**Product**
A three-jaw air-operated lathe chuck for short work. Nothing needs to pass through its centre.

**Who and why**
Small machine shops and training workshops buy it from our catalogue. They tighten a key chuck hundreds of times a shift and want one valve to do it. They fit it themselves and keep it for years.

**Must fit**
- Spindle flange: spigot 130 mm across and 4 mm high; three M8 screws on a 142 mm circle, standing 10 mm proud. A 40 mm hole runs through flange and spindle.
- Air: two 8 x 5 mm polyurethane hoses that turn with the spindle and have 20 mm of slack. Filtered, oiled air at 0.4 to 0.8 MPa. The lathe has the valve, a check valve and a pressure switch that stops the spindle.
- Top jaws for six-inch power chucks: 1.5 mm x 60 degree serration, 12 mm slot, two M10 screws 20 mm apart. Supply one set of blanks.

**Targets**
- Grip 36.5 kN in all at 0.8 MPa; 19 kN when gripping a bore at 0.4 MPa.
- 4,200 r/min at 0.8 MPa with light top jaws, keeping a third of the grip.
- Work up to 10 kg, overhung.
- Jaws move at least 3 mm on diameter, in under 1 second.
- Bar from 3 mm; discs to 150 mm in jaws the user has prepared.
- Body up to 190 mm across; everything clears a 280 mm swing at any jaw setting.
- Up to 150 mm long from the flange face; up to 16 kg.

**Use**
Coolant, chips, two shifts. Greasing and jaw changes are done on the spindle.

**Business**
- 1,000 a year.
- Works cost under 450 euros.
- We are a small chuck maker with lathes, mills, grinders, gear cutting and heat treatment. Foundries, forges, sheet metal, welding, plating, rubber and plastics firms are within reach.

The designer's answer:

**From air to 36.5 kN**

The grip decides most of this chuck. The air arrives through the spindle in two turning hoses, so the cylinder can turn with the chuck and needs no swivel of its own. Nothing passes through the centre, which leaves that space for the air feed and a solid piston rod.

I take a 140 mm bore and a 32 mm rod. Closing force at 0.8 MPa is 0.8 x π/4 x (140² - 32²) = 11.7 kN. The jaws need three times that, so something must multiply it.

Levers are one way. Each would push its jaw through a rounded end. With an 8 mm radius and 20 mm of width, 12 kN gives a line contact near 1,650 MPa, and there are three levers and three pins to make. A sliding wedge with inclined T-slots spreads the load over flats and drives the jaws both ways, so I choose the wedge.

Its angle is 9 degrees. With a friction of 0.1 (5.7 degrees) the wedge gives 11.67 / tan 14.7° = 44.5 kN, or 14.8 kN a jaw. At 10 degrees the hooks would carry 7% less, but a bore gripped at 0.4 MPa would get 18.8 kN, just short of the 19 it needs. At 15 degrees even the largest bore that a 190 mm body allows, about 158 mm, ends near 35 kN after the guideways take their share. At 5 degrees the wedge would stick. Nine degrees releases freely, which also means that it doesn't hold by itself: the grip lasts only as long as the air does. The 10.5 mm piston stroke moves each jaw 10.5 x tan 9° = 1.66 mm, or 3.3 mm on diameter.

The guideways take the rest. The work pushes 44 mm above the jaw's sole while the wedge pulls near the sole, so the jaw tips. I estimate 10.7 kN on the outer end of the sole and 6.4 kN under the lips at the inner end. Friction there costs 1.7 kN a jaw and leaves 3 x 13.1 = 39.3 kN. That is 2.8 kN over the target, and it depends on grease.

**A body that opens at the slot floor**

The 140 mm piston can't pass the 80 mm bore in which the wedge slides, so the body has to come apart. I split it 0.2 mm ahead of the floor of the jaws' slots, which lies 69 mm from the rear face. Behind is a cup that is both cylinder and spindle mounting. In front is a body with three slots, 44 x 12 mm for the jaws' wings and 30 mm for their necks. Its 17 mm spigot sits in the cup and ties the three sectors together.

The spigot is smaller than the rim, so the outer part of each floor belongs to the housing. It is a hardened land there, ground level with the front body's floor, each within 0.01 mm. It takes the tipping load straight into the housing.

Nine M6 screws on a 158 mm circle hold the joint. Air on the partition pushes with 12.7 kN and the jaws lift with about 19 kN. At 14 N m each screw gives roughly 11.7 kN, so 105 kN stands against 32. M8 heads would need counterbores of about 15 mm, which on this circle break through a 172 mm rim; the 11 mm ones leave 1.5 mm. A wider rim would make room for them, but each millimetre of diameter adds about 0.2 kg, and nine M6 hold without it. To stay well under the mass limit, six blind holes in the back of the front body take out 0.6 kg.

The cylinder's front wall is a loose partition, shut in between a shoulder and the spigot with 0.2 mm of float. Air presses it on the spigot, so it needs no screws.

**Air through a moving stem**

A 25 mm stem is screwed to the piston and slides through the rear wall. Both hoses sit on barbs in its end. One passage ends in a cross hole behind the piston; the other crosses a sealed channel in the stem's flange and goes through the piston to its front. The narrowest hole is 3 mm. A stroke displaces 14,590 mm² x 10.5 mm = 153 cm³, which I plan to move in about half a second.

With the jaws closed, the hub stands 8.5 mm behind the rear face and the barbs' tips 28 mm. They stay within the hub's diameter and clear the 40 mm hole. The hoses' slack covers the 10.5 mm of movement.

The wedge alone guides the moving group, with 0.05 mm of play in an 80 mm bore. Piston, rod and stem have 0.25 mm and touch only through their O-rings, so three bearings don't fight each other.

**Jaws**

Each master jaw has a head 26 mm wide on an 11 mm neck that hooks into the wedge. Closed, the hooks still overlap by 18 mm: 14.8 kN / (2 x 5.5 x 18) is about 75 MPa on average. The jaw's tilt loads their front edge far more, and the roots of the wedge's lips may see 500 to 620 MPa; both are to be tested. The neck has 1.5 mm fillets, and the wedge's slots end in drilled 10 mm holes for this reason.

Grease enters at a nipple beside each jaw and runs over both wings, the sole and the hooks. Every way ends on a close fit, so it fills under pressure.

The blanks are soft, so users bore them to suit. A 60 degree nose lets three of them meet on thin bar. The screw heads sit 15 mm below the front, which leaves metal to bore. I keep the blanks 36 mm high so that 10 kg of overhung work sits close to the flange.

**Steel and cost**

At 1,000 a year I turn the round pieces from sawn slugs; a forging die or pattern would have to be paid for first. Housing, partition and piston are C45, and only the housing's lands are hardened. The front body is 42CrMo4, because its slot corners carry the jaws' lift. Wedge and master jaws slide under load, so they are 16MnCr5, case hardened and ground. Our wheels don't enter a 1.5 mm vee, so the master jaws' teeth are milled, get a thin case and serve as the datum for grinding the rest. The cover is laser cut. Barbs, washers, O-rings, nipples, dowel and screws are bought.

**Putting it together**

Stem, piston, partition and wedge are joined first and entered into the front body from behind. Each master jaw goes down through the wedge's bore and out into its slot. With the three set 5 mm inside their open place, the wedge is pushed over their heads. The housing is lowered over the piston and the nine screws are tightened crosswise. Cover, T-nuts, top jaws and barbs follow, then a leak test of both chambers. On the lathe, greasing and jaw changes are done from the front.

**Check against the brief**

- Flange, hoses and top jaw pattern: met. The recess is 4.5 mm deep for a 4 mm spigot, and the M8 threads 11 mm for screws 10 mm proud. The stem uses 10.5 of the hoses' 20 mm of slack. One set of blanks comes with the chuck, with the serration, 12 mm slot and M10 screws 20 mm apart.
- Grip 36.5 kN: to be tested; about 39.3 kN by calculation.
- Bore grip 19 kN: to be tested. At 0.4 MPa the wedge gives 5.96 / tan 14.7° = 22.7 kN and the guideways take about 2.6, half of what they take at 0.8 MPa, which leaves 20.1. Higher pressure is not allowed for this.
- 4,200 r/min: to be tested. A light jaw set with 0.041 kg m pulls 0.041 x 440² = 7.9 kN outward, so 39.3 - 23.8 = 15.5 kN remains, 39% of the grip. Until the grip is measured, the speed limits count on 36.5 kN only: the unfaced blanks are held to 4,050 r/min when set inward, and to 3,450 when turned round.
- 10 kg of work: to be tested. At rest 98 N is small against 13 kN a jaw, but the overhang and the speed count too.
- Jaw movement: met, 3.3 mm against 3. Under 1 second: to be tested with the lathe's hoses and the check valves that the chuck still needs.
- 3 mm bar: met, with the blanks six teeth inward, where their noses close from 5.0 to 1.7 mm. 150 mm discs: to be tested; the bored step fits, but the outer screw's counterbore interrupts it.
- Body: met, 172 mm, or 176 mm over the corners of the open master jaws, of 190 allowed. Swing: met, about 244 mm of 280 at worst, with the blanks reversed and set outward.
- Length: met, 131 mm of 150. Mass: met, about 14.6 kg of 16.
- Service on the spindle: met, as nipples and jaw screws face the front. Two shifts in coolant and chips: to be tested.
- Years of use at hundreds of grips a shift: not shown. Fatigue at the roots of the wedge's lips and in the front body's square slot corners has to be worked out before release.
- 1,000 a year: the processes suit it, as none needs a die or pattern, but the machine hours have still to be added up.
- Works cost under 450 euros: not costed; it needs our machining times and suppliers' prices before release. Sawn slugs, C45, milled teeth, the screwless partition and the laser-cut cover serve it.

One need is missed, and I don't accept it: a burst hose loses the grip, because the check valve sits in the lathe, and the work can fly out. Before release, each air passage needs a pilot-operated check valve inside the chuck, to hold the grip until the lathe's pressure switch, watching whichever line grips, has stopped the spindle, and a way to vent the trapped air before service. The model has neither. Still to be worked out are where the valves and their pilot passages find room in the moving group, how the trapped air is let out, and whether the valves shut tight at 4,200 r/min.

One weak spot stays open. The guideways have no seals and the rod and stem no wipers, so regular greasing matters. If coolant or chips get past the grease in the test, the front body needs seals at its slots, and the partition and housing need wipers. Only 4 mm of steel covers the mounting holes, but that holds: the piston lands there with about 4 MPa.

design.py (build123d, millimetres) builds the pieces and their assembly, and ends with product, the parts list, where each made piece names the folder of its shop programs. Its other words: bodies: what moves as one, the first standing still; joins: how the copies of a body hold; joints: a tree, each at 0 in the pose drawn; stops: copies that meet at the end of a range; couples: gears, screws, belts and cables; order: each copy with the way it comes from, and how far; show: about six seconds of the product at work; stands: false if it is held, hung or bolted down; mounted: what a wall, door or bench holds; spins: how it spins; part_of: the larger machine; carries: the load of its use; yearly: how many are made in a year; spec: the ratings, loads, sizes and flows of such a product; aside: pushed off its place meanwhile; drives: what moves each axis; tools: tool points with their payload; tolerances: datums, sizes and fits that matter, by piece. Part 1 of 2:

FILE: design.py
"""Solid three-jaw pneumatic lathe chuck, 160 class, with a built-in cylinder and a wedge drive.

Every piece has its z along the centre line, toward the jaws; a jaw's x runs outward from that line.
"""
from math import cos, pi, radians, sin, tan

from build123d import *


# ---- Whole chuck
BODY_D = 172
JAWS = 3
JAW_ANGLES = [k * 360 / JAWS for k in range(JAWS)]
ROLL = 7
STROKE = 10.5  # of the piston
WEDGE_ANGLE = 9  # at 10 the grip in a bore falls short at 0.4 MPa
SLOPE = tan(radians(WEDGE_ANGLE))
JAW_STROKE = STROKE * SLOPE  # 1.66 a jaw, 3.3 on diameter
PLAY = 0.05  # running fits; it comes off the inner piece
SEAL_PLAY = 0.25  # stem, piston and rod touch their bores only through their O-rings: the wedge alone guides them
PILOT_PLAY, SPIGOT_PLAY = 0.04, 0.02  # turned pilots, and the front body's ground spigot in its ground seat
EDGE = 0.5  # edge breaks and lead-ins
SEAL_LEAD, SEAL_LEAD_L = 0.7, 1.5  # lead-in that an O-ring passes: 25 degrees
DRILL_POINT, JIG_POINT = 140, 118  # carbide drills on the machines, twist drills in a jig
PITCH = {4: 0.7, 5: 0.8, 6: 1.0, 8: 1.25, 10: 1.5, 12: 1.75}  # ISO 261 coarse threads
TAP_DRILL = {4: 3.3, 5: 4.2, 6: 5.0, 8: 6.8, 10: 8.5, 12: 10.2}
CLEARANCE = {4: 4.5, 5: 5.5, 6: 6.6, 10: 11, 12: 13.5}  # ISO 273 medium
CAP_HEAD = {6: (10, 5), 10: (16, 8), 12: (18, 10)}  # ISO 4762: head and key
SUNK_HEAD = {4: (8.96, 2.5), 5: (11.2, 3)}  # ISO 10642: head and key

# ---- O-rings, NBR 70: bore and cord; grooves that squeeze them by 17 to 25%: diameter and width
PISTON_RING, PISTON_GROOVE = (134, 3.5), (134.2, 4.7)
PARTITION_RING, PARTITION_GROOVE = (141, 3), (141.3, 4)
ROD_RING, ROD_GROOVE = (31.5, 2.65), (36.1, 3.6)
STEM_RING, STEM_GROOVE = (24.3, 2.65), (29.1, 3.6)
TRANSFER_RING, TRANSFER_GROOVE = (19, 1.8), (20.8, 2.4)  # face seal, on its mean diameter
TRANSFER_GROOVE_DEPTH = 1.35

# ---- Housing; z = 0 is the rear face
GUIDE_Z = 69  # floor of the jaw slots
SEAM = 0.2  # the joint with the front body lies just ahead of it
HOUSING_L = GUIDE_Z + SEAM
NOTCH_Z = GUIDE_Z  # a hardened land under each jaw, ground level with that floor, carries the guideway out to the rim and takes the jaw's tipping load
RIM_CHAMFER = 1
RECESS_D, RECESS_DEPTH = 130, 4.5  # H6, for the spigot of a 160 class spindle flange
RECESS_CHAMFER, RECESS_FILLET = 0.8, 0.8
MOUNT_M, MOUNT_PCD, MOUNT_ANGLE, MOUNT_MOUTH = 8, 142, -3.5, 9.5
MOUNT_THREAD, MOUNT_DRILL = 11, 15  # depths
BORE_D, FLOOR_Z = 140, 21  # cylinder; its floor leaves 4 mm over the mounting holes
WELL_D, WELL_Z = 124, 14  # lets the air behind the piston
SEAT_D = 146  # takes partition and front body
STEM_D = 25
STEM_RING_Z = 9.3
BODY_M, BODY_SCREW_L, BODY_PCD = 6, 25, 158  # tightened to 14 N m
BODY_SCREW_ANGLES = [a + b for a in JAW_ANGLES for b in (26, 60, 94)]  # three between each two jaws
BODY_THREAD, BODY_DRILL = 11.5, 14
DOWEL_D, DOWEL_L, DOWEL_ANGLE = 6, 16, 43  # ISO 2338
DOWEL_SEAT, DOWEL_PRESS = 9, 0.03
DOWEL_DRILL, DOWEL_SUMP = 5.8, 1  # the hole before grinding, and how much deeper it goes

# ---- Piston; z = 0 is the back of its rim
PISTON_T = 12
FLANGE_D, FLANGE_T, FLANGE_SEAT = 58, 5, 2  # the stem's flange and the depth of its recess
ROD_D, ROD_FILLET = 32, 1.5  # its shoulder pushes the wedge to open, the wedge screw pulls it to close
PILOT_D, PILOT_L = 22, 4  # centres the wedge
WEDGE_M, WEDGE_SCREW_L, WEDGE_THREAD, WEDGE_DRILL = 12, 25, 20, 24
STEM_M, STEM_SCREW_L, STEM_PCD, STEM_THREAD, STEM_DRILL = 5, 10, 43, 6.2, 7.5
STEM_SCREW_ANGLES = (70, 180, 290)  # uneven, so that the stem fits one way only
AIR_D, TRANSFER_R = 3.5, 19.5  # air passages, and the one through the piston
PISTON_Z = FLOOR_Z + STROKE  # drawn fully forward: jaws open

# ---- Air stem; z = 0 is the hub's face
HUB_Z = 2
HUB_ROUND = 1
PORT_SPACING, PORT_ANGLE = 15.5, 116
PORT_R = PORT_SPACING / 2
PORT_M, PORT_THREAD, PORT_DRILL = 6, 8, 10  # ISO 261 M6 ports, sealed by a washer
CENTRE_D, CENTRE_MOUTH = 3, 4  # centre hole
CENTRE_DEPTH = 5
CROSS_D, CROSS_BACK = 3, 2.3  # outlet to the rear chamber, behind the flange
CHANNEL_W, CHANNEL_DEPTH = 4, 2.5
CHANNEL_R = (PORT_R + TRANSFER_R) / 2
STEM_L = PISTON_Z + FLANGE_SEAT - HUB_Z
FLANGE_Z = STEM_L - FLANGE_T
CROSS_Z = FLANGE_Z - CROSS_BACK
BLIND_AIR_L = CROSS_Z + 2

# ---- Partition; z = 0 is the back of its rim
PARTITION_T, PARTITION_PLAY = 8.5, 0.1
DISH_D, PARTITION_DISH = 126, 1.5  # lets the air ahead of the piston
PARTITION_RING_Z, ROD_RING_Z = PARTITION_T / 2, (PARTITION_T + PARTITION_DISH) / 2
PARTITION_FLOAT = 0.2  # air and piston press it on the spigot; the gap behind it lets the body's joint close
PARTITION_Z = PISTON_Z + PISTON_T
SHOULDER_Z = PARTITION_Z - PARTITION_FLOAT

# ---- Front body; z = 0 is the floor of the jaw slots
FRONT_T = 23
SPIGOT_L = GUIDE_Z - PARTITION_Z - PARTITION_T
WEDGE_D = 80  # the bore that guides the wedge; the master jaws go in through it
SLOT_W, SLOT_H, NECK_W = 44, 12, 30  # with square inside corners, as the T-slot cutter leaves them
BODY_CBORE_D, BODY_CBORE = 11, 7
DOWEL_HOLE_D, DOWEL_HOLE = 6.3, 9  # the spigot centres; the dowel only clocks
LIGHT_D, LIGHT_DEPTH, LIGHT_PCD = 24, 27, 114  # lightening holes
LIGHT_ANGLES = [a + b for a in JAW_ANGLES for b in (45, 75)]
NIPPLE_M, NIPPLE_AT, NIPPLE_THREAD, NIPPLE_DRILL = 6, (60, 20.5), 6.5, 8  # a flat-bottomed port in the lip over one wing
FEED_AT = (NIPPLE_AT[0], 19.1)  # from the port's floor into the groove on that wing

# ---- Front cover
COVER_D, COVER_T, COVER_SEAT, COVER_PLAY = 106, 4, 3, 1
COVER_NOTCH_W, COVER_NOTCH_R = 31, 35  # clears a master jaw
COVER_M, COVER_SCREW_L, COVER_PCD, COVER_THREAD, COVER_DRILL = 4, 10, 91, 7.5, 9.5
COVER_ANGLE = 180 / JAWS
COVER_Z = GUIDE_Z + FRONT_T - COVER_SEAT

# ---- Wedge; z = 0 is its back
WEDGE_L = 25.5
WEDGE_Z = COVER_Z - 0.5 - WEDGE_L
TRACK_R = 15  # floor of the inclined T-slots, at the wedge's front
TRACK_H, TRACK_NECK, TRACK_LEAD = 9, 11.5, 0.8
TRACK_END_D, TRACK_END = 10, 15  # a drilled hole at each side rounds the root of the lip, and lets the wheel run out
TRACK_MID = TRACK_R + TRACK_H / 2 / cos(radians(WEDGE_ANGLE))
TRACK_MOUTH, NECK_MOUTH = TRACK_H + 2 * TRACK_LEAD, TRACK_NECK + 2 * TRACK_LEAD
LIP_TOP, LIP_CHAMFER = 17.5, 1.5  # the flat over the lips, from the slot's floor; the chamfers clear the fillets of the jaw's neck
WEDGE_CBORE_D, WEDGE_CBORE = 19, 12.5
ROD_END = WEDGE_Z - PISTON_Z  # on the piston
PISTON_L = ROD_END + PILOT_L

# ---- Serration 1.5 x 60 degrees, the standard of six-inch power chucks
# No wheel here enters so fine a vee: the master jaws' teeth are milled, take a thin case, and are the datum for all that is ground
TOOTH_PITCH, TOOTH_ANGLE, TOOTH_LAND = 1.5, 60, 0.25
TOOTH_ROOT = TOOTH_PITCH / 4 / tan(radians(TOOTH_ANGLE / 2))  # below the pitch line
TOOTH_TIP = TOOTH_ROOT - TOOTH_LAND / 2 / tan(radians(TOOTH_ANGLE / 2))  # above it

# ---- Master jaw; z = 0 is its sole, x as it stands when open
MASTER_H = 26  # to the pitch line
MASTER_END, END_FLAT, END_BEVEL = 87, 28, 1.8
WING_W, WING_LEAD, NECK_LEAD = 42.5, 4, 1
RELIEF_H, RELIEF_DEPTH = 1.3, 0.5  # grinding relief above each wing
MASTER_TEETH = 33
MASTER_STEP = MASTER_END - MASTER_TEETH * TOOTH_PITCH
HEAD_H, HEAD_DROP = WEDGE_Z + WEDGE_L - GUIDE_Z, STROKE
HEAD_W, HEAD_NECK, HEAD_PLAY, HEAD_LEAD, HEAD_FILLET = 26, 11, 0.06, 1, 1.5
HEAD_FACE, HEAD_HOOK, JAW_FACE = HEAD_PLAY / 2, TRACK_H - HEAD_PLAY / 2, LIP_TOP + 0.5  # from the floor of the wedge's T-slot
HEAD_BACK, BACK_FILLET = 29.5, 3  # behind the sole; it meets the wedge's bore before a jaw can leave the body
JAW_IN, JAW_ASIDE = 52.5, 7.2  # from its place to the middle of the bore, and outward to let the next jaw's head pass
TEE_W, TEE_UNDERCUT, TEE_FLOOR, TEE_ROOF, TEE_CHAMFER = 12, 16, 8, 17, 1.8
TEE_END = 46.5  # centre of the slot's round end

# ---- Grease ways of a master jaw: wing, sole, other wing, the head's face and both hooks. Each ends on a close fit, so pressure builds.
GREASE_D, GREASE_BALL, GREASE_DEPTH = 2, 2.5, 0.8  # holes, and round-bottomed grooves
GREASE_X, WING_GROOVE_Y = NIPPLE_AT[0], 18.1
WING_GROOVE, SOLE_GROOVE = (42, 78), (45, 68)  # from and to
GALLERY_D, GALLERY_Z, HOOK_FEED_Y = 4, 4, 10  # from the sole's groove to the head; the wedge covers this height all through the stroke
CROSS_GROOVES = (GREASE_X, WING_GROOVE[1])  # across the sole: over the slot's floor, and over the housing's land
WING_HOLES = [(x, side * WING_GROOVE_Y) for x in CROSS_GROOVES for side in (1, -1)]

# ---- Top jaw; z = 0 is the pitch line, x = 0 the outer screw
# As drawn it takes a 20 mm bar. It is set up to six teeth inward or two outward, or turned round, and bored for the work.
TOP_W, TOP_H, TOP_BREAK, TOP_HEEL_R = 30, 36, 0.3, 92
TOP_FIRST_R = MASTER_END + 3.5 * TOOTH_PITCH  # its first groove, outside the master jaw's end
TOP_NOSE_R, NOSE_FLAT, NOSE_ANGLE = 11.5, 2.5, 60  # the pointed nose is light, and lets the three meet on a 2 mm bar
TOP_L = TOP_HEEL_R - TOP_NOSE_R
GROOVE_DEPTH = 5.5
JAW_M, JAW_SCREW_L, JAW_SCREW_R, JAW_SCREW_SPACING = 10, 25, 75.5, 20  # tightened to 50 N m, 28 kN each
JAW_CBORE_D, JAW_CBORE = 17, 25  # leaves 15 mm to bore above the screws' heads
TOP_FIRST = TOP_FIRST_R - JAW_SCREW_R
TOP_HEEL = TOP_HEEL_R - JAW_SCREW_R
TOP_TEETH = int(TOP_L / TOOTH_PITCH) + 1
JAW_HOLES = [(0, 0), (-JAW_SCREW_SPACING, 0)]

# ---- T-nut; z = 0 is its shoulder, x = 0 the outer screw
# Its shoulders have 120 mm2 and bear the two screws with 470 MPa, half of what the steel yields at when hardened to 36 HRC.
NUT_END, NUT_W, NUT_FOOT, NUT_H = 8, 15.8, 7.5, 13.5
NUT_PLAY, NUT_CHAMFER, NUT_LEAD = 0.1, 1, 0.3
SET_IN = JAW_SCREW_R - JAW_SCREW_SPACING - TEE_END  # inward, to the slot's end
SET_FREE = MASTER_END - TEE_END - SET_IN + NUT_W / 2  # outward, until it is out of the slot
SCREW_GRIP = JAW_SCREW_L - (MASTER_H + TOP_H - JAW_CBORE - TEE_ROOF - NUT_H)  # thread in the nut; it reaches the foot

# ---- Hose barb for 8 x 5 polyurethane hose, which its crests stretch by a quarter, and its sealing washer
BARB_AF, BARB_HEX, BARB_TAIL = 8, 5, 13.5
BARB_ROOT, BARB_CREST, BARB_RIDGES = 5.4, 6.2, (3, 6.4, 9.8, 11.5)  # the crests' heights over the hexagon
BARB_THREAD = 7
WASHER_D, WASHER_T = 9, 1

# ---- Grease nipple, DIN 3405 A
NIPPLE_AF, NIPPLE_H, NIPPLE_SHANK, NIPPLE_FUNNEL, NIPPLE_BORE = 7, 3, 5, 5, 2.5

UPWARD = (Align.CENTER, Align.CENTER, Align.MIN)
DOWNWARD = (Align.CENTER, Align.CENTER, Align.MAX)
FLIP = Rot(180, 0, 0)


def polar(r, angle):
    return (r * cos(radians(angle)), r * sin(radians(angle)))


def circle_of(pcd, angles):
    return [polar(pcd / 2, a) for a in angles]


def turned(point, angle):
    x, y = point
    return (x * cos(radians(angle)) - y * sin(radians(angle)), x * sin(radians(angle)) + y * cos(radians(angle)))


MOUNT_HOLES = circle_of(MOUNT_PCD, [a + MOUNT_ANGLE for a in JAW_ANGLES])
BODY_HOLES = circle_of(BODY_PCD, BODY_SCREW_ANGLES)
DOWEL_AT = polar(BODY_PCD / 2, DOWEL_ANGLE)
STEM_HOLES = circle_of(STEM_PCD, STEM_SCREW_ANGLES)
COVER_HOLES = circle_of(COVER_PCD, [a + COVER_ANGLE for a in JAW_ANGLES])
LIGHT_HOLES = circle_of(LIGHT_PCD, LIGHT_ANGLES)
NIPPLE_HOLES = [turned(NIPPLE_AT, a) for a in JAW_ANGLES]
FEED_HOLES = [turned(FEED_AT, a) for a in JAW_ANGLES]
CLOSE_PORT, OPEN_PORT = (PORT_R, 0), (-PORT_R, 0)


def point_length(d, angle=DRILL_POINT):
    """The length of a drill's cone."""
    return d / 2 / tan(radians(angle / 2))


def track_x(z, across):
    """On a master jaw, at height z: the x of the plane that lies `across` outside the floor of the wedge's T-slot."""
    return TRACK_R + (HEAD_H - z) * SLOPE + across / cos(radians(WEDGE_ANGLE))


def track_plane(front, angle=0):
    """Square to a T-slot of the wedge, whose front is at that z: x runs across the slot's floor, y outward from it."""
    return Plane((*polar(TRACK_R, angle), front), x_dir=(*polar(1, angle + 90), 0), z_dir=(*polar(SLOPE, angle), -1))


def head_face():
    """The inner face of a master jaw's head as (x, z), from its lead-in."""
    knee = HEAD_LEAD - HEAD_DROP
    x = track_x(knee, HEAD_FACE)
    return [(x + HEAD_LEAD, -HEAD_DROP), (x, knee), (track_x(HEAD_H, HEAD_FACE), HEAD_H)]


def master_end():
    """Half of a master jaw's outer end as (x, y), from the wing's corner."""
    return [(MASTER_END - END_BEVEL, WING_W / 2), (MASTER_END, END_FLAT / 2)]


def wing_lead():
    """The ends of the chamfer mill's path along a wing's outer end, 1 mm off the edge; it stops short of the neck."""
    corner, flat = (Vector(*p) for p in master_end())
    along = (flat - corner).normalized()
    return [corner + along * run + along.rotate(Axis.Z, 90) for run in (-1, WING_LEAD)]


def grease_grooves():
    """The ball's centre at both ends of each groove of a master jaw: on the wings, in the sole, and across the head's face."""
    lift = GREASE_BALL / 2 - GREASE_DEPTH
    wings = [[(x, side * WING_GROOVE_Y, SLOT_H - PLAY + lift) for x in WING_GROOVE] for side in (1, -1)]
    across = [[(x, side * WING_GROOVE_Y, -lift) for side in (1, -1)] for x in CROSS_GROOVES]
    sole = [*across, [(x, 0, -lift) for x in SOLE_GROOVE]]
    head = [[(track_x(GALLERY_Z, HEAD_FACE - lift), side * HOOK_FEED_Y, GALLERY_Z) for side in (1, -1)]]
    return wings, sole, head


def half_section(points):
    """A closed (r, z) outline, ready to revolve about z."""
    with BuildSketch(Plane.XZ) as section:
        with BuildLine():
            Polyline(*points, close=True)
        make_face()
    return section.sketch


def circles_at(builder, z):
    """The round edges at that height, from the smallest."""
    return builder.edges().filter_by(GeomType.CIRCLE).filter_by_position(Axis.Z, z - 0.1, z + 0.1).sort_by(SortBy.RADIUS)


def mirrored(half):
    """A symmetric outline from its (y, z) half."""
    return [*half, *[(-y, z) for y, z in reversed(half)]]


def outline(plane, points):
    with BuildSketch(plane) as sketch:
        with BuildLine():
            Polyline(*points, close=True)
        make_face()
    return sketch.sketch


def blind_hole(d, depth, mouth=None, point=DRILL_POINT):
    """A drilled hole from z = 0 downward, with its point and a chamfered mouth."""
    top = [(mouth / 2, 0), (d / 2, (d - mouth) / 2)] if mouth else [(d / 2, 0)]
    with BuildPart() as hole:
        revolve(half_section([(0, 0), *top, (d / 2, -depth), (0, -depth - point_length(d, point))]), Axis.Z)
    return hole.part


def tapped_hole(m, thread, drill, mouth=None, point=DRILL_POINT):
    """A blind tapped hole from z = 0 downward."""
    mouth, core = mouth or m + EDGE, TAP_DRILL[m]
    with BuildPart() as hole:
        revolve(half_section([(0, 0), (mouth / 2, 0), (m / 2, (m - mouth) / 2), (m / 2, -thread), (core / 2, -thread),
                              (core / 2, -drill), (0, -drill - point_length(core, point))]), Axis.Z)
    return hole.part


def ball_groove(start, end):
    """The room that a ball mill sweeps between two points of one height."""
    run = Vector(end) - Vector(start)
    with BuildPart() as groove:
        with BuildSketch(Plane(start, x_dir=run, z_dir=(0, 0, 1))):
            with Locations((run.length / 2, 0)):
                SlotCenterToCenter(run.length, GREASE_BALL)
            split(bisect_by=Plane.XZ)
        revolve(axis=Axis(start, run))
    return groove.part


def ring_groove(groove, z, open_to):
    """The section of an O-ring groove, centred on z, that opens to the diameter open_to."""
    d, width = groove
    return half_section([(d / 2, z - width / 2), (open_to / 2, z - width / 2), (open_to / 2, z + width / 2), (d / 2, z + width / 2)])


def serration(first, count, pitch_z, way):
    """The vee grooves of a jaw, from x = first inward; way is 1 where the teeth point to +z."""
    half = TOOTH_PITCH / 2 - TOOTH_LAND / 4
    rise = half / tan(radians(TOOTH_ANGLE / 2))
    root = pitch_z - way * TOOTH_ROOT
    with BuildSketch(Plane.XZ) as grooves:
        with Locations(*[(first - k * TOOTH_PITCH, root) for k in range(count)]):
            Polygon((0, 0), (way * half, way * rise), (-way * half, way * rise), align=None)
    return grooves.sketch


def housing_profile():
    """Recess, outside and inside as (r, z), each from the end at which it is open."""
    rim, spigot, stem, bore, seat = BODY_D / 2, RECESS_D / 2, STEM_D / 2, BORE_D / 2, SEAT_D / 2
    recess = [(spigot + RECESS_CHAMFER, 0), (spigot, RECESS_CHAMFER), (spigot, RECESS_DEPTH), (stem + EDGE, RECESS_DEPTH), (stem, RECESS_DEPTH + EDGE)]
    outside = [(rim - RIM_CHAMFER, 0), (rim, RIM_CHAMFER), (rim, HOUSING_L)]
    inside = [(seat + SEAL_LEAD, HOUSING_L), (seat, HOUSING_L - SEAL_LEAD_L), (seat, SHOULDER_Z),
              (bore + SEAL_LEAD, SHOULDER_Z), (bore, SHOULDER_Z - SEAL_LEAD_L), (bore, FLOOR_Z),
              (WELL_D / 2, FLOOR_Z), (WELL_D / 2, WELL_Z), (stem + EDGE, WELL_Z), (stem, WELL_Z - EDGE)]
    return recess, outside, inside


def make_housing():
    """The cup that is the cylinder, with the spindle face on its back."""
    recess, outside, inside = housing_profile()
    with BuildPart() as housing:
        revolve(half_section([*reversed(recess), *outside, *inside]), Axis.Z)
        fillet(circles_at(housing, RECESS_DEPTH)[-1], RECESS_FILLET)
        with BuildSketch(Plane.XY.offset(NOTCH_Z)):
            with PolarLocations(WELL_D / 2, JAWS):
                Rectangle(BODY_D / 2, SLOT_W, align=(Align.MIN, Align.CENTER))
        extrude(amount=HOUSING_L - NOTCH_Z, mode=Mode.SUBTRACT)
        revolve(ring_groove(STEM_GROOVE, STEM_RING_Z, STEM_D - 1), Axis.Z, mode=Mode.SUBTRACT)
        with Locations(*[Pos(*p) * FLIP for p in MOUNT_HOLES]):
            add(tapped_hole(MOUNT_M, MOUNT_THREAD, MOUNT_DRILL, MOUNT_MOUTH, JIG_POINT), mode=Mode.SUBTRACT)
        with Locations(*[(*p, HOUSING_L) for p in BODY_HOLES]):
            add(tapped_hole(BODY_M, BODY_THREAD, BODY_DRILL, point=JIG_POINT), mode=Mode.SUBTRACT)
        with Locations((*DOWEL_AT, HOUSING_L)):
            add(blind_hole(DOWEL_D - DOWEL_PRESS, DOWEL_SEAT, DOWEL_D + EDGE), mode=Mode.SUBTRACT)
            add(blind_hole(DOWEL_DRILL, DOWEL_SEAT + DOWEL_SUMP, point=JIG_POINT), mode=Mode.SUBTRACT)
    return housing.part


def piston_profile():
    """The flange's recess and the outside as (r, z), each from the end at which it is open."""
    rim, rod, pilot, flange = (BORE_D - SEAL_PLAY) / 2, (ROD_D - SEAL_PLAY) / 2, (PILOT_D - PILOT_PLAY) / 2, FLANGE_D / 2
    back = [(flange + EDGE, 0), (flange, EDGE), (flange, FLANGE_SEAT), (0, FLANGE_SEAT)]
    outside = [(pilot - EDGE, PISTON_L), (pilot, PISTON_L - EDGE), (pilot, ROD_END), (rod - SEAL_LEAD, ROD_END), (rod, ROD_END - SEAL_LEAD_L),
               (rod, PISTON_T), (rim - EDGE, PISTON_T), (rim, PISTON_T - EDGE), (rim, SEAL_LEAD_L), (rim - SEAL_LEAD, 0)]
    return back, outside


def make_piston():
    """Piston and rod in one; the stem's flange sits in its back, the wedge on its pilot."""
    back, outside = piston_profile()
    with BuildPart() as piston:
        revolve(half_section([(0, PISTON_L), *outside, *back]), Axis.Z)
        fillet(circles_at(piston, PISTON_T)[0], ROD_FILLET)
        revolve(ring_groove(PISTON_GROOVE, PISTON_T / 2, BORE_D), Axis.Z, mode=Mode.SUBTRACT)
        with Locations((0, 0, PISTON_L)):
            add(tapped_hole(WEDGE_M, WEDGE_THREAD, WEDGE_DRILL), mode=Mode.SUBTRACT)
        with Locations(*[Pos(*p, FLANGE_SEAT) * FLIP for p in STEM_HOLES]):
            add(tapped_hole(STEM_M, STEM_THREAD, STEM_DRILL), mode=Mode.SUBTRACT)
        with Locations((TRANSFER_R, 0, 0)):
            Cylinder(AIR_D / 2, PISTON_T + 1, align=UPWARD, mode=Mode.SUBTRACT)
    return piston.part


def air_stem_profile():
    """The outside as (r, z), from the hub's face."""
    stem, flange = (STEM_D - SEAL_PLAY) / 2, (FLANGE_D - PILOT_PLAY) / 2
    return [(stem, 0), (stem, FLANGE_Z), (flange - EDGE, FLANGE_Z), (flange, FLANGE_Z + EDGE),
            (flange, STEM_L - EDGE), (flange - EDGE, STEM_L)]


def make_air_stem():
    """The hub that carries both barbs; it slides through the rear wall with the piston."""
    with BuildPart() as air_stem:
        revolve(half_section([(0, 0), *air_stem_profile(), (0, STEM_L)]), Axis.Z)
        fillet(circles_at(air_stem, 0), HUB_ROUND)
        with Locations(FLIP):
            add(blind_hole(CENTRE_D, CENTRE_DEPTH, CENTRE_MOUTH), mode=Mode.SUBTRACT)
        for port, depth in ((CLOSE_PORT, STEM_L), (OPEN_PORT, BLIND_AIR_L)):
            with Locations(Pos(*port) * FLIP):
                add(tapped_hole(PORT_M, PORT_THREAD, PORT_DRILL), mode=Mode.SUBTRACT)
                add(blind_hole(AIR_D, depth), mode=Mode.SUBTRACT)
        with BuildSketch(Plane((-PORT_R, 0, CROSS_Z), z_dir=(-1, 0, 0))):
            Circle(CROSS_D / 2)
        extrude(amount=STEM_D / 2, mode=Mode.SUBTRACT)
        # Channel from the closing passage out to the hole in the piston, and the seal round it
        with BuildSketch(Plane.XY.offset(STEM_L)):
            with Locations((CHANNEL_R, 0)):
                SlotCenterToCenter(TRANSFER_R - PORT_R, CHANNEL_W)
        extrude(amount=-CHANNEL_DEPTH, mode=Mode.SUBTRACT)
        with BuildSketch(Plane.XY.offset(STEM_L)):
            with Locations((CHANNEL_R, 0)):
                Circle((TRANSFER_GROOVE[0] + TRANSFER_GROOVE[1]) / 2)
                Circle((TRANSFER_GROOVE[0] - TRANSFER_GROOVE[1]) / 2, mode=Mode.SUBTRACT)
        extrude(amount=-TRANSFER_GROOVE_DEPTH, mode=Mode.SUBTRACT)
        with Locations(*[Pos(*p, FLANGE_Z) * FLIP for p in STEM_HOLES]):
            add(blind_hole(CLEARANCE[STEM_M], FLANGE_T, SUNK_HEAD[STEM_M][0]), mode=Mode.SUBTRACT)
    return air_stem.part


def partition_profile():
    """Inside and outside as (r, z), both from the back."""
    rim, rod, dish = (SEAT_D - PARTITION_PLAY) / 2, ROD_D / 2, DISH_D / 2
    inside = [(dish + PARTITION_DISH, 0), (dish, PARTITION_DISH), (rod + EDGE, PARTITION_DISH), (rod, PARTITION_DISH + EDGE),
              (rod, PARTITION_T - EDGE), (rod + EDGE, PARTITION_T)]
    outside = [(rim - EDGE, 0), (rim, EDGE), (rim, PARTITION_T - EDGE), (rim - EDGE, PARTITION_T)]
    return inside, outside


def make_partition():
    """The cylinder's front wall."""
    inside, outside = partition_profile()
    with BuildPart() as partition:
        revolve(half_section([*reversed(inside), *outside]), Axis.Z)
        revolve(ring_groove(PARTITION_GROOVE, PARTITION_RING_Z, SEAT_D), Axis.Z, mode=Mode.SUBTRACT)
        revolve(ring_groove(ROD_GROOVE, ROD_RING_Z, ROD_D - 1), Axis.Z, mode=Mode.SUBTRACT)
    return partition.part


def front_body_profile():
    """Outside and bore as (r, z) from the back, and the cover's seat from the front."""
    rim, spigot, wedge, ledge = BODY_D / 2, (SEAT_D - SPIGOT_PLAY) / 2, WEDGE_D / 2, FRONT_T - COVER_SEAT
    outside = [(spigot - RIM_CHAMFER, -SPIGOT_L), (spigot, RIM_CHAMFER - SPIGOT_L), (spigot, SEAM), (rim, SEAM), (rim, FRONT_T - EDGE), (rim - EDGE, FRONT_T)]
    bore = [(wedge + EDGE, -SPIGOT_L), (wedge, EDGE - SPIGOT_L)]
    seat = [(COVER_D / 2, FRONT_T), (COVER_D / 2, ledge), (wedge + EDGE, ledge), (wedge, ledge - EDGE)]
    return outside, bore, seat


def make_front_body():
    """Three guideways round the wedge's bore; the spigot behind them ties the sectors together."""
    outside, bore, seat = front_body_profile()
    guide = mirrored([(SLOT_W / 2, 0), (SLOT_W / 2, SLOT_H), (NECK_W / 2 + EDGE, SLOT_H), (NECK_W / 2, SLOT_H + EDGE),
                      (NECK_W / 2, FRONT_T - EDGE), (NECK_W / 2 + EDGE, FRONT_T)])
    with BuildPart() as front_body:
        revolve(half_section([*reversed(bore), *outside, *seat]), Axis.Z)
        for angle in JAW_ANGLES:
            extrude(outline(Plane.YZ.rotated((0, 0, angle)), guide), amount=BODY_D, dir=(*polar(1, angle), 0), mode=Mode.SUBTRACT)
        with Locations(*[(*p, FRONT_T) for p in BODY_HOLES]):
            CounterBoreHole(CLEARANCE[BODY_M] / 2, BODY_CBORE_D / 2, BODY_CBORE, FRONT_T + 1)
        with Locations(*[(*p, FRONT_T - COVER_SEAT) for p in COVER_HOLES]):
            add(tapped_hole(COVER_M, COVER_THREAD, COVER_DRILL), mode=Mode.SUBTRACT)
        with Locations(*[(*p, FRONT_T) for p in NIPPLE_HOLES]):
            add(tapped_hole(NIPPLE_M, NIPPLE_THREAD, NIPPLE_DRILL, point=180), mode=Mode.SUBTRACT)
        with Locations(*[(*p, SLOT_H) for p in FEED_HOLES]):
            Cylinder(GREASE_D / 2, FRONT_T - SLOT_H - NIPPLE_DRILL, align=UPWARD, mode=Mode.SUBTRACT)
        with Locations(Pos(*DOWEL_AT, SEAM) * FLIP):
            add(blind_hole(DOWEL_HOLE_D, DOWEL_HOLE, DOWEL_HOLE_D + EDGE), mode=Mode.SUBTRACT)
        with Locations(*[Pos(*p, -SPIGOT_L) * FLIP for p in LIGHT_HOLES]):
            add(blind_hole(LIGHT_D, LIGHT_DEPTH), mode=Mode.SUBTRACT)
    return front_body.part


def wedge_profile():
    """Pilot bore and outside as (r, z) from the back, and the screw's counterbore from the front."""
    rim, pilot, hole, seat = (WEDGE_D - PLAY) / 2, PILOT_D / 2, CLEARANCE[WEDGE_M] / 2, WEDGE_L - WEDGE_CBORE
    socket = [(pilot + EDGE, 0), (pilot, EDGE), (pilot, PILOT_L + EDGE), (hole, PILOT_L + EDGE)]
    outside = [(rim - RIM_CHAMFER, 0), (rim, RIM_CHAMFER), (rim, WEDGE_L - RIM_CHAMFER), (rim - RIM_CHAMFER, WEDGE_L)]
    counterbore = [(WEDGE_CBORE_D / 2, WEDGE_L), (WEDGE_CBORE_D / 2, seat), (hole, seat)]
    return socket, outside, counterbore


def make_wedge():
    """Three T-slots that converge to the front: drawn back, it pulls the jaws in."""
    socket, outside, counterbore = wedge_profile()
    tip, root, rim = TRACK_NECK / 2, TRACK_NECK / 2 + LIP_CHAMFER, WEDGE_D / 2
    track = mirrored([(TRACK_END, 0), (TRACK_END, TRACK_H), (root, TRACK_H), (tip, TRACK_H + LIP_CHAMFER), (tip, LIP_TOP - LIP_CHAMFER),
                      (root, LIP_TOP), (rim, LIP_TOP), (rim, rim)])
    with BuildPart() as wedge:
        revolve(half_section([*reversed(socket), *outside, *counterbore]), Axis.Z)
        for angle in JAW_ANGLES:
            with BuildSketch(track_plane(WEDGE_L, angle)):
                Polygon(*track, align=None)
                with Locations((TRACK_END, TRACK_H / 2), (-TRACK_END, TRACK_H / 2)):
                    Circle(TRACK_END_D / 2)
            extrude(amount=WEDGE_L + 10, both=True, mode=Mode.SUBTRACT)
            # Lead-ins for the jaw's head and neck
            for length, width, at, turn in ((2 * TRACK_END, TRACK_MOUTH, TRACK_MID, 90), (rim, NECK_MOUTH, TRACK_R + TRACK_H + rim / 2, 0)):
                with BuildSketch(Plane.XY.offset(WEDGE_L).rotated((0, 0, angle))):
                    with Locations((at, 0)):
                        SlotCenterToCenter(length, width, rotation=turn)
                extrude(amount=-2 * TRACK_LEAD, taper=45, mode=Mode.SUBTRACT)
    return wedge.part


def make_master_jaw():
    """Wings for the guideway, a head for the wedge, teeth and a T-slot for the top jaw."""
    wing, neck, wing_h, top = WING_W / 2, (NECK_W - PLAY) / 2, SLOT_H - PLAY, MASTER_H + TOOTH_TIP
    inner, ear = track_x(HEAD_H, JAW_FACE - 1), HEAD_W / 2
    with BuildPart() as jaw:
        extrude(outline(Plane.YZ.offset(inner), mirrored([
            (wing - EDGE, 0), (wing, EDGE), (wing, wing_h - EDGE), (wing - EDGE, wing_h), (neck - RELIEF_DEPTH, wing_h),
            (neck - RELIEF_DEPTH, wing_h + RELIEF_H), (neck, wing_h + RELIEF_H), (neck, top)])), amount=MASTER_END - inner, dir=(1, 0, 0))
        for side in (1, -1):
            extrude(outline(Plane.XY, [(x, side * y) for x, y in (*master_end(), (MASTER_END, wing))]), amount=top, dir=(0, 0, 1), mode=Mode.SUBTRACT)
        # Sole, wing tops and neck lead into the guideway at the outer end
        chamfer([e for e in jaw.edges().group_by(Axis.Z)[0] if e.center().X > MASTER_END - END_BEVEL], EDGE)
        for side in (1, -1):
            start, end = ((p.X, side * p.Y) for p in wing_lead())
            with BuildSketch(Plane.XY.offset(wing_h)):
                SlotArc(Edge.make_line(start, end), 2 * (1 + EDGE))
            extrude(amount=-2 * EDGE, taper=45, mode=Mode.SUBTRACT)
            with BuildSketch(Plane.XY.offset(wing_h)):
                with Locations((MASTER_END, side * (END_FLAT / 2 + NECK_LEAD))):
                    RegularPolygon(NECK_LEAD, 4)
            extrude(amount=top, mode=Mode.SUBTRACT)
        # Ledge that passes under the front cover
        with Locations((MASTER_STEP, 0, HEAD_H)):
            Box(MASTER_STEP, WING_W, top, align=(Align.MAX, Align.CENTER, Align.MIN), mode=Mode.SUBTRACT)
        # Inclined head, and a round-cornered groove for a lip of the wedge on each side of its neck
        with BuildSketch(Plane.XZ) as head:
            Polygon(*reversed(head_face()), (HEAD_BACK - HEAD_LEAD, -HEAD_DROP), (HEAD_BACK, HEAD_LEAD - HEAD_DROP), (HEAD_BACK, 0),
                    (MASTER_STEP, 0), (MASTER_STEP, HEAD_H), align=None)
            fillet(head.vertices().sort_by_distance((HEAD_BACK, 0, 0))[0], BACK_FILLET)
        extrude(amount=ear, both=True)
        with BuildSketch(track_plane(HEAD_H)):
            with Locations(*[(side * (HEAD_NECK / 2 + wing), (HEAD_HOOK + JAW_FACE) / 2) for side in (1, -1)]):
                RectangleRounded(WING_W, JAW_FACE - HEAD_HOOK, HEAD_FILLET)
            with Locations((ear, HEAD_FACE), (-ear, HEAD_FACE)):
                RegularPolygon(HEAD_LEAD, 4)
        extrude(amount=2 * HEAD_H, both=True, mode=Mode.SUBTRACT)
        # Grease ways
        for grooves in grease_grooves():
            add([ball_groove(*ends) for ends in grooves], mode=Mode.SUBTRACT)
        with Locations(*WING_HOLES):
            Cylinder(GREASE_D / 2, SLOT_H, align=UPWARD, mode=Mode.SUBTRACT)
        with Locations((SOLE_GROOVE[0], 0)):
            Cylinder(GREASE_D / 2, GALLERY_Z, align=UPWARD, mode=Mode.SUBTRACT)
        with Locations(Plane((0, 0, GALLERY_Z), z_dir=(-1, 0, 0))):
            add(blind_hole(GALLERY_D, SOLE_GROOVE[0] + GREASE_D), mode=Mode.SUBTRACT)
        with BuildSketch(Plane.YZ):
            with Locations((HOOK_FEED_Y, GALLERY_Z), (-HOOK_FEED_Y, GALLERY_Z)):
                Circle(GREASE_D / 2)
        extrude(amount=HEAD_BACK, mode=Mode.SUBTRACT)
        # T-slot, open at the outer end
        tee = [(TEE_UNDERCUT / 2 - TEE_CHAMFER, TEE_FLOOR), (TEE_UNDERCUT / 2, TEE_FLOOR + TEE_CHAMFER), (TEE_UNDERCUT / 2, TEE_ROOF),
               (TEE_W / 2, TEE_ROOF), (TEE_W / 2, top + 1)]
        extrude(outline(Plane.YZ.offset(TEE_END), mirrored(tee)), amount=MASTER_END, dir=(1, 0, 0), mode=Mode.SUBTRACT)
        revolve(outline(Plane.YZ.offset(TEE_END), [(0, TEE_FLOOR), *tee, (0, top + 1)]), Axis((TEE_END, 0, 0), (0, 0, 1)), 180, mode=Mode.SUBTRACT)
        extrude(serration(MASTER_END, MASTER_TEETH + 1, MASTER_H, 1), amount=wing, both=True, mode=Mode.SUBTRACT)
    return jaw.part


def top_jaw_plan():
    """Half of the top jaw's outline, from heel to nose."""
    side, nose = TOP_W / 2, TOP_HEEL - TOP_L
    return [(TOP_HEEL, side - EDGE), (TOP_HEEL - EDGE, side), (nose + (side - NOSE_FLAT / 2) / tan(radians(NOSE_ANGLE / 2)), side), (nose, NOSE_FLAT / 2)]


def make_top_jaw():
    """A soft blank, to be bored on the chuck for the work."""
    plan = top_jaw_plan()
    with BuildPart() as jaw:
        extrude(outline(Plane.XY.offset(-TOOTH_TIP), [*plan, *[(x, -y) for x, y in reversed(plan)]]), amount=TOP_H + TOOTH_TIP, dir=(0, 0, 1))
        chamfer(jaw.edges().group_by(Axis.Z)[-1], TOP_BREAK)
        with Locations((0, 0, GROOVE_DEPTH)):
            Box(2 * TOP_L, TEE_W, TOP_H, align=DOWNWARD, mode=Mode.SUBTRACT)
        with Locations(*[(*p, TOP_H) for p in JAW_HOLES]):
            CounterBoreHole(CLEARANCE[JAW_M] / 2, JAW_CBORE_D / 2, JAW_CBORE)
        extrude(serration(TOP_FIRST, TOP_TEETH, 0, -1), amount=TOP_W, both=True, mode=Mode.SUBTRACT)
    return jaw.part


def make_t_nut():
    """Its foot pulls under the master jaw's lips; its tongue lines the top jaw up."""
    with BuildPart() as nut:
        for width, height in ((NUT_W, -NUT_FOOT), (TEE_W - NUT_PLAY, NUT_H)):
            with BuildSketch():
                with Locations((NUT_END, 0)):
                    Rectangle(NUT_END + JAW_SCREW_SPACING, width, align=(Align.MAX, Align.CENTER))
                with Locations(JAW_HOLES[1]):
                    Circle(width / 2)
            extrude(amount=height)
        chamfer(nut.edges().group_by(Axis.Z)[0], NUT_CHAMFER)
        chamfer(nut.edges().group_by(Axis.Z)[-1], NUT_LEAD)
        with Locations(*[(*p, NUT_H) for p in JAW_HOLES]):
            Hole(JAW_M / 2)
    return nut.part


def make_front_cover():
    """Keeps chips from the wedge."""
    with BuildPart() as cover:
        with BuildSketch():
            Circle((COVER_D - COVER_PLAY) / 2)
            with PolarLocations(COVER_NOTCH_R, JAWS):
                Rectangle(COVER_D, COVER_NOTCH_W, align=(Align.MIN, Align.CENTER), mode=Mode.SUBTRACT)
        extrude(amount=COVER_T)
        with Locations(*[(*p, COVER_T) for p in COVER_HOLES]):
            CounterSinkHole(CLEARANCE[COVER_M] / 2, SUNK_HEAD[COVER_M][0] / 2, counter_sink_angle=90)
    return cover.part


# ---- Bought parts


def make_hose_barb():
    tip, corner, land = BARB_HEX + BARB_TAIL, BARB_AF / 2 / cos(radians(30)), BARB_AF / 2 - 0.1
    ridges = [(d / 2, BARB_HEX + z) for z in BARB_RIDGES for d in (BARB_ROOT, BARB_CREST)]
    with BuildPart() as barb:
        with BuildSketch():
            RegularPolygon(corner, 6)
        extrude(amount=BARB_HEX)
        revolve(half_section([(0, 0), (land, 0), (corner + 1, 1), (corner + 1, BARB_HEX - 1), (land, BARB_HEX), (0, BARB_HEX)]), Axis.Z, mode=Mode.INTERSECT)
        revolve(half_section([(0, BARB_HEX), (BARB_ROOT / 2, BARB_HEX), *ridges, (BARB_ROOT / 2, tip), (0, tip)]), Axis.Z)
        Cylinder(PORT_M / 2, BARB_THREAD, align=DOWNWARD)
        Cylinder(AIR_D / 2, 2 * tip, mode=Mode.SUBTRACT)
    return barb.part


def make_sealing_washer():
    with BuildPart() as washer:
        Cylinder(WASHER_D / 2, WASHER_T, align=UPWARD)
        Cylinder(PORT_M / 2 + 0.05, WASHER_T, align=UPWARD, mode=Mode.SUBTRACT)
    return washer.part


def make_grease_nipple():
    """Funnel type; it stands beside a top jaw, with room for the grease gun's nozzle."""
    with BuildPart() as nipple:
        with BuildSketch():
            RegularPolygon(NIPPLE_AF / 2, 6, major_radius=False)
        extrude(amount=NIPPLE_H)
        Cylinder(NIPPLE_M / 2, NIPPLE_SHANK, align=DOWNWARD)
        with Locations((0, 0, NIPPLE_H)):
            add(blind_hole(NIPPLE_BORE, NIPPLE_H + NIPPLE_SHANK, NIPPLE_FUNNEL), mode=Mode.SUBTRACT)
    return nipple.part


def make_o_ring(bore, cord):
    with BuildPart() as ring:
        Torus((bore + cord) / 2, cord / 2)
    return ring.part


def make_cap_screw(m, length):
    head, key = CAP_HEAD[m]
    with BuildPart() as screw:
        Cylinder(head / 2, m, align=UPWARD)
        chamfer(screw.edges().sort_by(Axis.Z)[-1], m / 10)
        Cylinder(m / 2, length, align=DOWNWARD)
        chamfer(screw.edges().sort_by(Axis.Z)[0], 0.6)
        with BuildSketch(Plane.XY.offset(m)):
            RegularPolygon(key / 2, 6, major_radius=False)
        extrude(amount=-0.55 * m, mode=Mode.SUBTRACT)
    return screw.part


def make_sunk_screw(m, length):
    head, key = SUNK_HEAD[m]
    with BuildPart() as screw:
        revolve(half_section([(0, 0), (head / 2, 0), (m / 2, (m - head) / 2), (m / 2, 0.5 - length), (m / 2 - 0.5, -length), (0, -length)]), Axis.Z)
        with BuildSketch():
            RegularPolygon(key / 2, 6, major_radius=False)
        extrude(amount=-0.44 * m, mode=Mode.SUBTRACT)
    return screw.part


def make_dowel():
    with BuildPart() as dowel:
        Cylinder(DOWEL_D / 2, DOWEL_L, align=UPWARD)
        chamfer(dowel.edges().filter_by(GeomType.CIRCLE), 0.6)
    return dowel.part

CHUCK = Plane((0, 0, BODY_D / 2), x_dir=(0, 0, 1), z_dir=(0, 1, 0)).location * Rot(0, 0, ROLL)
PISTON = CHUCK * Pos(0, 0, PISTON_Z) * Rot(0, 0, PORT_ANGLE)
STEM = CHUCK * Pos(0, 0, HUB_Z) * Rot(0, 0, PORT_ANGLE)
PARTITION = CHUCK * Pos(0, 0, PARTITION_Z)
FRONT = CHUCK * Pos(0, 0, GUIDE_Z)
MASTERS = [FRONT * Rot(0, 0, a) for a in JAW_ANGLES]
TOPS = [place * Pos(JAW_SCREW_R, 0, MASTER_H) for place in MASTERS]
BARBS = [STEM * Pos(*port, -WASHER_T) * FLIP * Rot(0, 0, turn) for port, turn in ((CLOSE_PORT, 25), (OPEN_PORT, 40))]

if __name__ == "__main__":
    master_jaw, top_jaw, t_nut = make_master_jaw(), make_top_jaw(), make_t_nut()
    barb, washer, nipple = make_hose_barb(), make_sealing_washer(), make_grease_nipple()
    body_screw, jaw_screw = make_cap_screw(BODY_M, BODY_SCREW_L), make_cap_screw(JAW_M, JAW_SCREW_L)
    stem_screw, cover_screw = make_sunk_screw(STEM_M, STEM_SCREW_L), make_sunk_screw(COVER_M, COVER_SCREW_L)
    assembly = Compound(children=[
        CHUCK * make_housing(),  # Housing-1
        CHUCK * Pos(0, 0, STEM_RING_Z) * make_o_ring(*STEM_RING),  # Stem O-ring-1
        CHUCK * Pos(*DOWEL_AT, HOUSING_L - DOWEL_SEAT) * make_dowel(),  # Dowel-1
        PISTON * make_piston(),  # Piston-1
        PISTON * Pos(0, 0, PISTON_T / 2) * make_o_ring(*PISTON_RING),  # Piston O-ring-1
        STEM * make_air_stem(),  # Air stem-1
        STEM * Pos(CHANNEL_R, 0, STEM_L - TRANSFER_GROOVE_DEPTH / 2) * make_o_ring(*TRANSFER_RING),  # Transfer O-ring-1
        *[STEM * Pos(*p, FLANGE_Z) * FLIP * stem_screw for p in STEM_HOLES],  # Stem screw
        *[place * Pos(0, 0, -WASHER_T) * washer for place in BARBS],  # Sealing washer
        *[place * barb for place in BARBS],  # Hose barb
        PARTITION * make_partition(),  # Partition-1
        PARTITION * Pos(0, 0, PARTITION_RING_Z) * make_o_ring(*PARTITION_RING),  # Partition O-ring-1
        PARTITION * Pos(0, 0, ROD_RING_Z) * make_o_ring(*ROD_RING),  # Rod O-ring-1
        FRONT * make_front_body(),  # Front body-1
        *[FRONT * Pos(*p, FRONT_T - BODY_CBORE) * body_screw for p in BODY_HOLES],  # Body screw
        *[FRONT * Pos(*p, FRONT_T) * nipple for p in NIPPLE_HOLES],  # Grease nipple
        CHUCK * Pos(0, 0, WEDGE_Z) * make_wedge(),  # Wedge-1
        CHUCK * Pos(0, 0, WEDGE_Z + WEDGE_L - WEDGE_CBORE) * make_cap_screw(WEDGE_M, WEDGE_SCREW_L),  # Wedge screw-1
        CHUCK * Pos(0, 0, COVER_Z) * make_front_cover(),  # Front cover-1
        *[CHUCK * Pos(*p, COVER_Z + COVER_T) * cover_screw for p in COVER_HOLES],  # Cover screw
        *[place * master_jaw for place in MASTERS],  # Master jaw
        *[place * Pos(JAW_SCREW_R, 0, TEE_ROOF) * t_nut for place in MASTERS],  # T-nut
        *[place * top_jaw for place in TOPS],  # Top jaw
        *[place * Pos(*p, TOP_H - JAW_CBORE) * jaw_screw for place in TOPS for p in JAW_HOLES],  # Jaw screw
    ])


def spot(place, x=0, y=0, z=0):
    """A point of a placed piece, in the product's frame."""
    return [round(v, 4) for v in (place * Pos(x, y, z)).position]


def way(place, x=0, y=0, z=0):
    """A direction of a placed piece, in the product's frame."""
    return [round(v, 6) for v in (place * Pos(x, y, z)).position - place.position]


def copies(name, count):
    return [f"{name}-{k + 1}" for k in range(count)]


def o_ring(size):
    return {"bought": f"ORING {size[0]}x{size[1]}", "material": "rubber NBR", "finish": "black rubber"}


def screws_of(n):
    return (2 * n - 1, 2 * n)


def setting_joints(n):
    """Both screws are backed off one turn; the top jaw lifts out of its teeth and slides, with its T-nut, to another tooth or right off."""
    top, slack = TOPS[n - 1], {f"screw {k}": 360 for k in screws_of(n)}
    return [
        {"name": f"setting {n}", "type": "slide", "on": f"jaw {n}", "moves": f"nut {n}", "at": spot(top, -JAW_SCREW_SPACING / 2, z=TEE_ROOF - MASTER_H),
         "axis": OUTWARD[n - 1], "range": [-SET_IN, SET_FREE], "after": {**slack, f"lift {n}": PITCH[JAW_M]}, "comes_out": True,
         "holds_by": [f"Top jaw-{n}", f"Master jaw-{n}"]},
        {"name": f"lift {n}", "type": "slide", "on": f"nut {n}", "moves": f"top jaw {n}", "at": spot(top, -JAW_SCREW_SPACING / 2), "axis": FORWARD,
         "range": [0, PITCH[JAW_M]], "after": slack, "holds_by": [f"Jaw screw-{2 * n}", f"Top jaw-{n}"]},
        *[{"name": f"screw {k}", "type": "screw", "on": f"nut {n}", "moves": f"screw {k}", "at": spot(top, *hole), "axis": FORWARD,
           "pitch": PITCH[JAW_M], "range": [0, 360 * SCREW_GRIP / PITCH[JAW_M]], "comes_out": True} for k, hole in zip(screws_of(n), JAW_HOLES)]]


FORWARD, BACK = way(CHUCK, z=1), way(CHUCK, z=-1)
OUTWARD = [way(place, x=1) for place in MASTERS]
JAW_NUMBERS = range(1, JAWS + 1)
DRIVE = ["Air stem-1", "Transfer O-ring-1", "Piston-1", "Piston O-ring-1", *copies("Stem screw", len(STEM_HOLES)),
         "Partition-1", "Partition O-ring-1", "Rod O-ring-1", "Wedge-1", "Wedge screw-1"]
BRIGHT = "#c0c0be steel"  # bare, ground or finely turned, and oiled
LEVEL = 0.01  # lands and slot floors are each ground this close to their step from the joint face
PAYLOAD = 10
BAR = 8
PISTON_FORCE = round(BAR / 10 * pi / 4 * (BORE_D ** 2 - ROD_D ** 2), -1)  # 11.7 kN closing; opening is 2% more
GRIP = 39300  # all three jaws at 0.8 MPa, after the guideways

product = {
    "name": "Solid three-jaw pneumatic lathe chuck, 160 class",
    "yearly": 1000,
    "part_of": "lathe",
    "stands": False,
    "mounted": ["Housing-1"],
    "pieces": {
        "Housing": {"folder": "housing", "material": "steel C45", "finish": BRIGHT},
        "Front body": {"folder": "front_body", "material": "alloy steel 42CrMo4", "finish": BRIGHT},
        "Partition": {"folder": "partition", "material": "steel C45", "finish": BRIGHT},
        "Piston": {"folder": "piston", "material": "steel C45", "finish": BRIGHT},
        "Air stem": {"folder": "air_stem", "material": "alloy steel 42CrMo4", "finish": "#85807c steel"},
        "Wedge": {"folder": "wedge", "material": "case-hardening steel 16MnCr5", "finish": BRIGHT},
        "Master jaw": {"folder": "master_jaw", "material": "case-hardening steel 16MnCr5", "finish": BRIGHT},
        "T-nut": {"folder": "t_nut", "material": "alloy steel 42CrMo4", "finish": "blackened steel"},
        "Top jaw": {"folder": "top_jaw", "material": "steel C45", "finish": BRIGHT},
        "Front cover": {"folder": "front_cover", "material": "mild steel S235", "finish": "blackened steel"},
        "Hose barb": {"bought": "hose barb M6 for 8 x 5 polyurethane hose, 10 bar", "material": "brass", "finish": "brass", "grams": 4,
                      "threads": [{"male": True, "d": PORT_M, "pitch": PITCH[PORT_M], "from": [0, 0, 0], "to": [0, 0, -BARB_THREAD]}]},
        "Sealing washer": {"bought": "nylon sealing washer 6 x 9 x 1", "material": "PA6", "finish": "white plastic", "grams": 0.04},
        "Grease nipple": {"bought": "grease nipple DIN 3405 A M6", "material": "steel", "finish": "zinc steel", "grams": 2,
                          "threads": [{"male": True, "d": NIPPLE_M, "pitch": PITCH[NIPPLE_M], "from": [0, 0, 0], "to": [0, 0, -NIPPLE_SHANK]}]},
        "Piston O-ring": o_ring(PISTON_RING),
        "Partition O-ring": o_ring(PARTITION_RING),
        "Rod O-ring": o_ring(ROD_RING),
        "Stem O-ring": o_ring(STEM_RING),
        "Transfer O-ring": o_ring(TRANSFER_RING),
        "Dowel": {"bought": f"ISO2338 {DOWEL_D}x{DOWEL_L}"},
        # Cap screws are class 12.9, countersunk ones 10.9; the wedge, stem and cover screws go in with thread locker.
        "Body screw": {"bought": f"ISO4762 M{BODY_M}x{BODY_SCREW_L}", "finish": "blackened steel"},
        "Jaw screw": {"bought": f"ISO4762 M{JAW_M}x{JAW_SCREW_L}", "finish": "blackened steel"},
        "Wedge screw": {"bought": f"ISO4762 M{WEDGE_M}x{WEDGE_SCREW_L}", "finish": "blackened steel"},
        "Stem screw": {"bought": f"ISO10642 M{STEM_M}x{STEM_SCREW_L}", "finish": "blackened steel"},
        "Cover screw": {"bought": f"ISO10642 M{COVER_M}x{COVER_SCREW_L}", "finish": "blackened steel"},
    },
    "bodies": {
        "body": ["Housing-1", "Stem O-ring-1", "Dowel-1", "Partition-1", "Partition O-ring-1", "Rod O-ring-1", "Front body-1", "Front cover-1",
                 *copies("Body screw", len(BODY_HOLES)), *copies("Grease nipple", JAWS), *copies("Cover screw", JAWS)],
        "piston": ["Piston-1", "Piston O-ring-1", "Air stem-1", "Transfer O-ring-1", "Wedge-1", "Wedge screw-1",
                   *copies("Stem screw", len(STEM_HOLES)), *copies("Sealing washer", 2), *copies("Hose barb", 2)],
        **{f"jaw {n}": [f"Master jaw-{n}"] for n in JAW_NUMBERS},
        **{f"nut {n}": [f"T-nut-{n}"] for n in JAW_NUMBERS},
        **{f"top jaw {n}": [f"Top jaw-{n}"] for n in JAW_NUMBERS},
        **{f"screw {k}": [f"Jaw screw-{k}"] for n in JAW_NUMBERS for k in screws_of(n)},
    },
    "joins": [["Dowel-1", "Housing-1", "press"]],
    "joints": [
        {"name": "piston", "type": "slide", "on": "body", "moves": "piston", "at": spot(PISTON, z=PISTON_T / 2), "axis": FORWARD, "range": [-STROKE, 0]},
        *[{"name": f"jaw {n}", "type": "slide", "on": "body", "moves": f"jaw {n}", "at": spot(MASTERS[n - 1], x=BODY_D / 3, z=SLOT_H / 2),
           "axis": OUTWARD[n - 1], "range": [-round(JAW_STROKE, 3), 0]} for n in JAW_NUMBERS],
        *[joint for n in JAW_NUMBERS for joint in setting_joints(n)],
    ],
    # Highest speeds in r/min, which leave at least a third of the grip against the jaws' centrifugal force:
    #   top jaws                          m r a jaw     0.8 MPa   0.6 MPa   0.4 MPa
    #   set inward and faced to 30 mm     0.041 kg m    4,200     3,650     2,950
    #   set inward                        0.044         4,050     3,500     2,850
    #   as drawn                          0.049         3,850     3,300     2,700
    #   two teeth outward                 0.051         3,750     3,250     2,650
    #   turned round                      0.060         3,450     3,000     2,450
    "spins": {"axis": FORWARD, "at": spot(CHUCK)},
    "stops": [{"joint": "piston", "at": 0, "between": ["Piston-1", "Partition-1"]},
              {"joint": "piston", "at": -STROKE, "between": ["Piston-1", "Housing-1"]},
              *[stop for n in JAW_NUMBERS for stop in (
                  {"joint": f"lift {n}", "at": 0, "between": [f"Top jaw-{n}", f"Master jaw-{n}"]},
                  {"joint": f"lift {n}", "at": PITCH[JAW_M], "between": [f"Top jaw-{n}", f"Jaw screw-{2 * n}"]},
                  {"joint": f"setting {n}", "at": -SET_IN, "between": [f"T-nut-{n}", f"Master jaw-{n}"]})]],
    "couples": [{"follows": f"jaw {n}", "drive": "piston", "ratio": SLOPE, "between": [f"Master jaw-{n}", "Wedge-1"]} for n in JAW_NUMBERS],
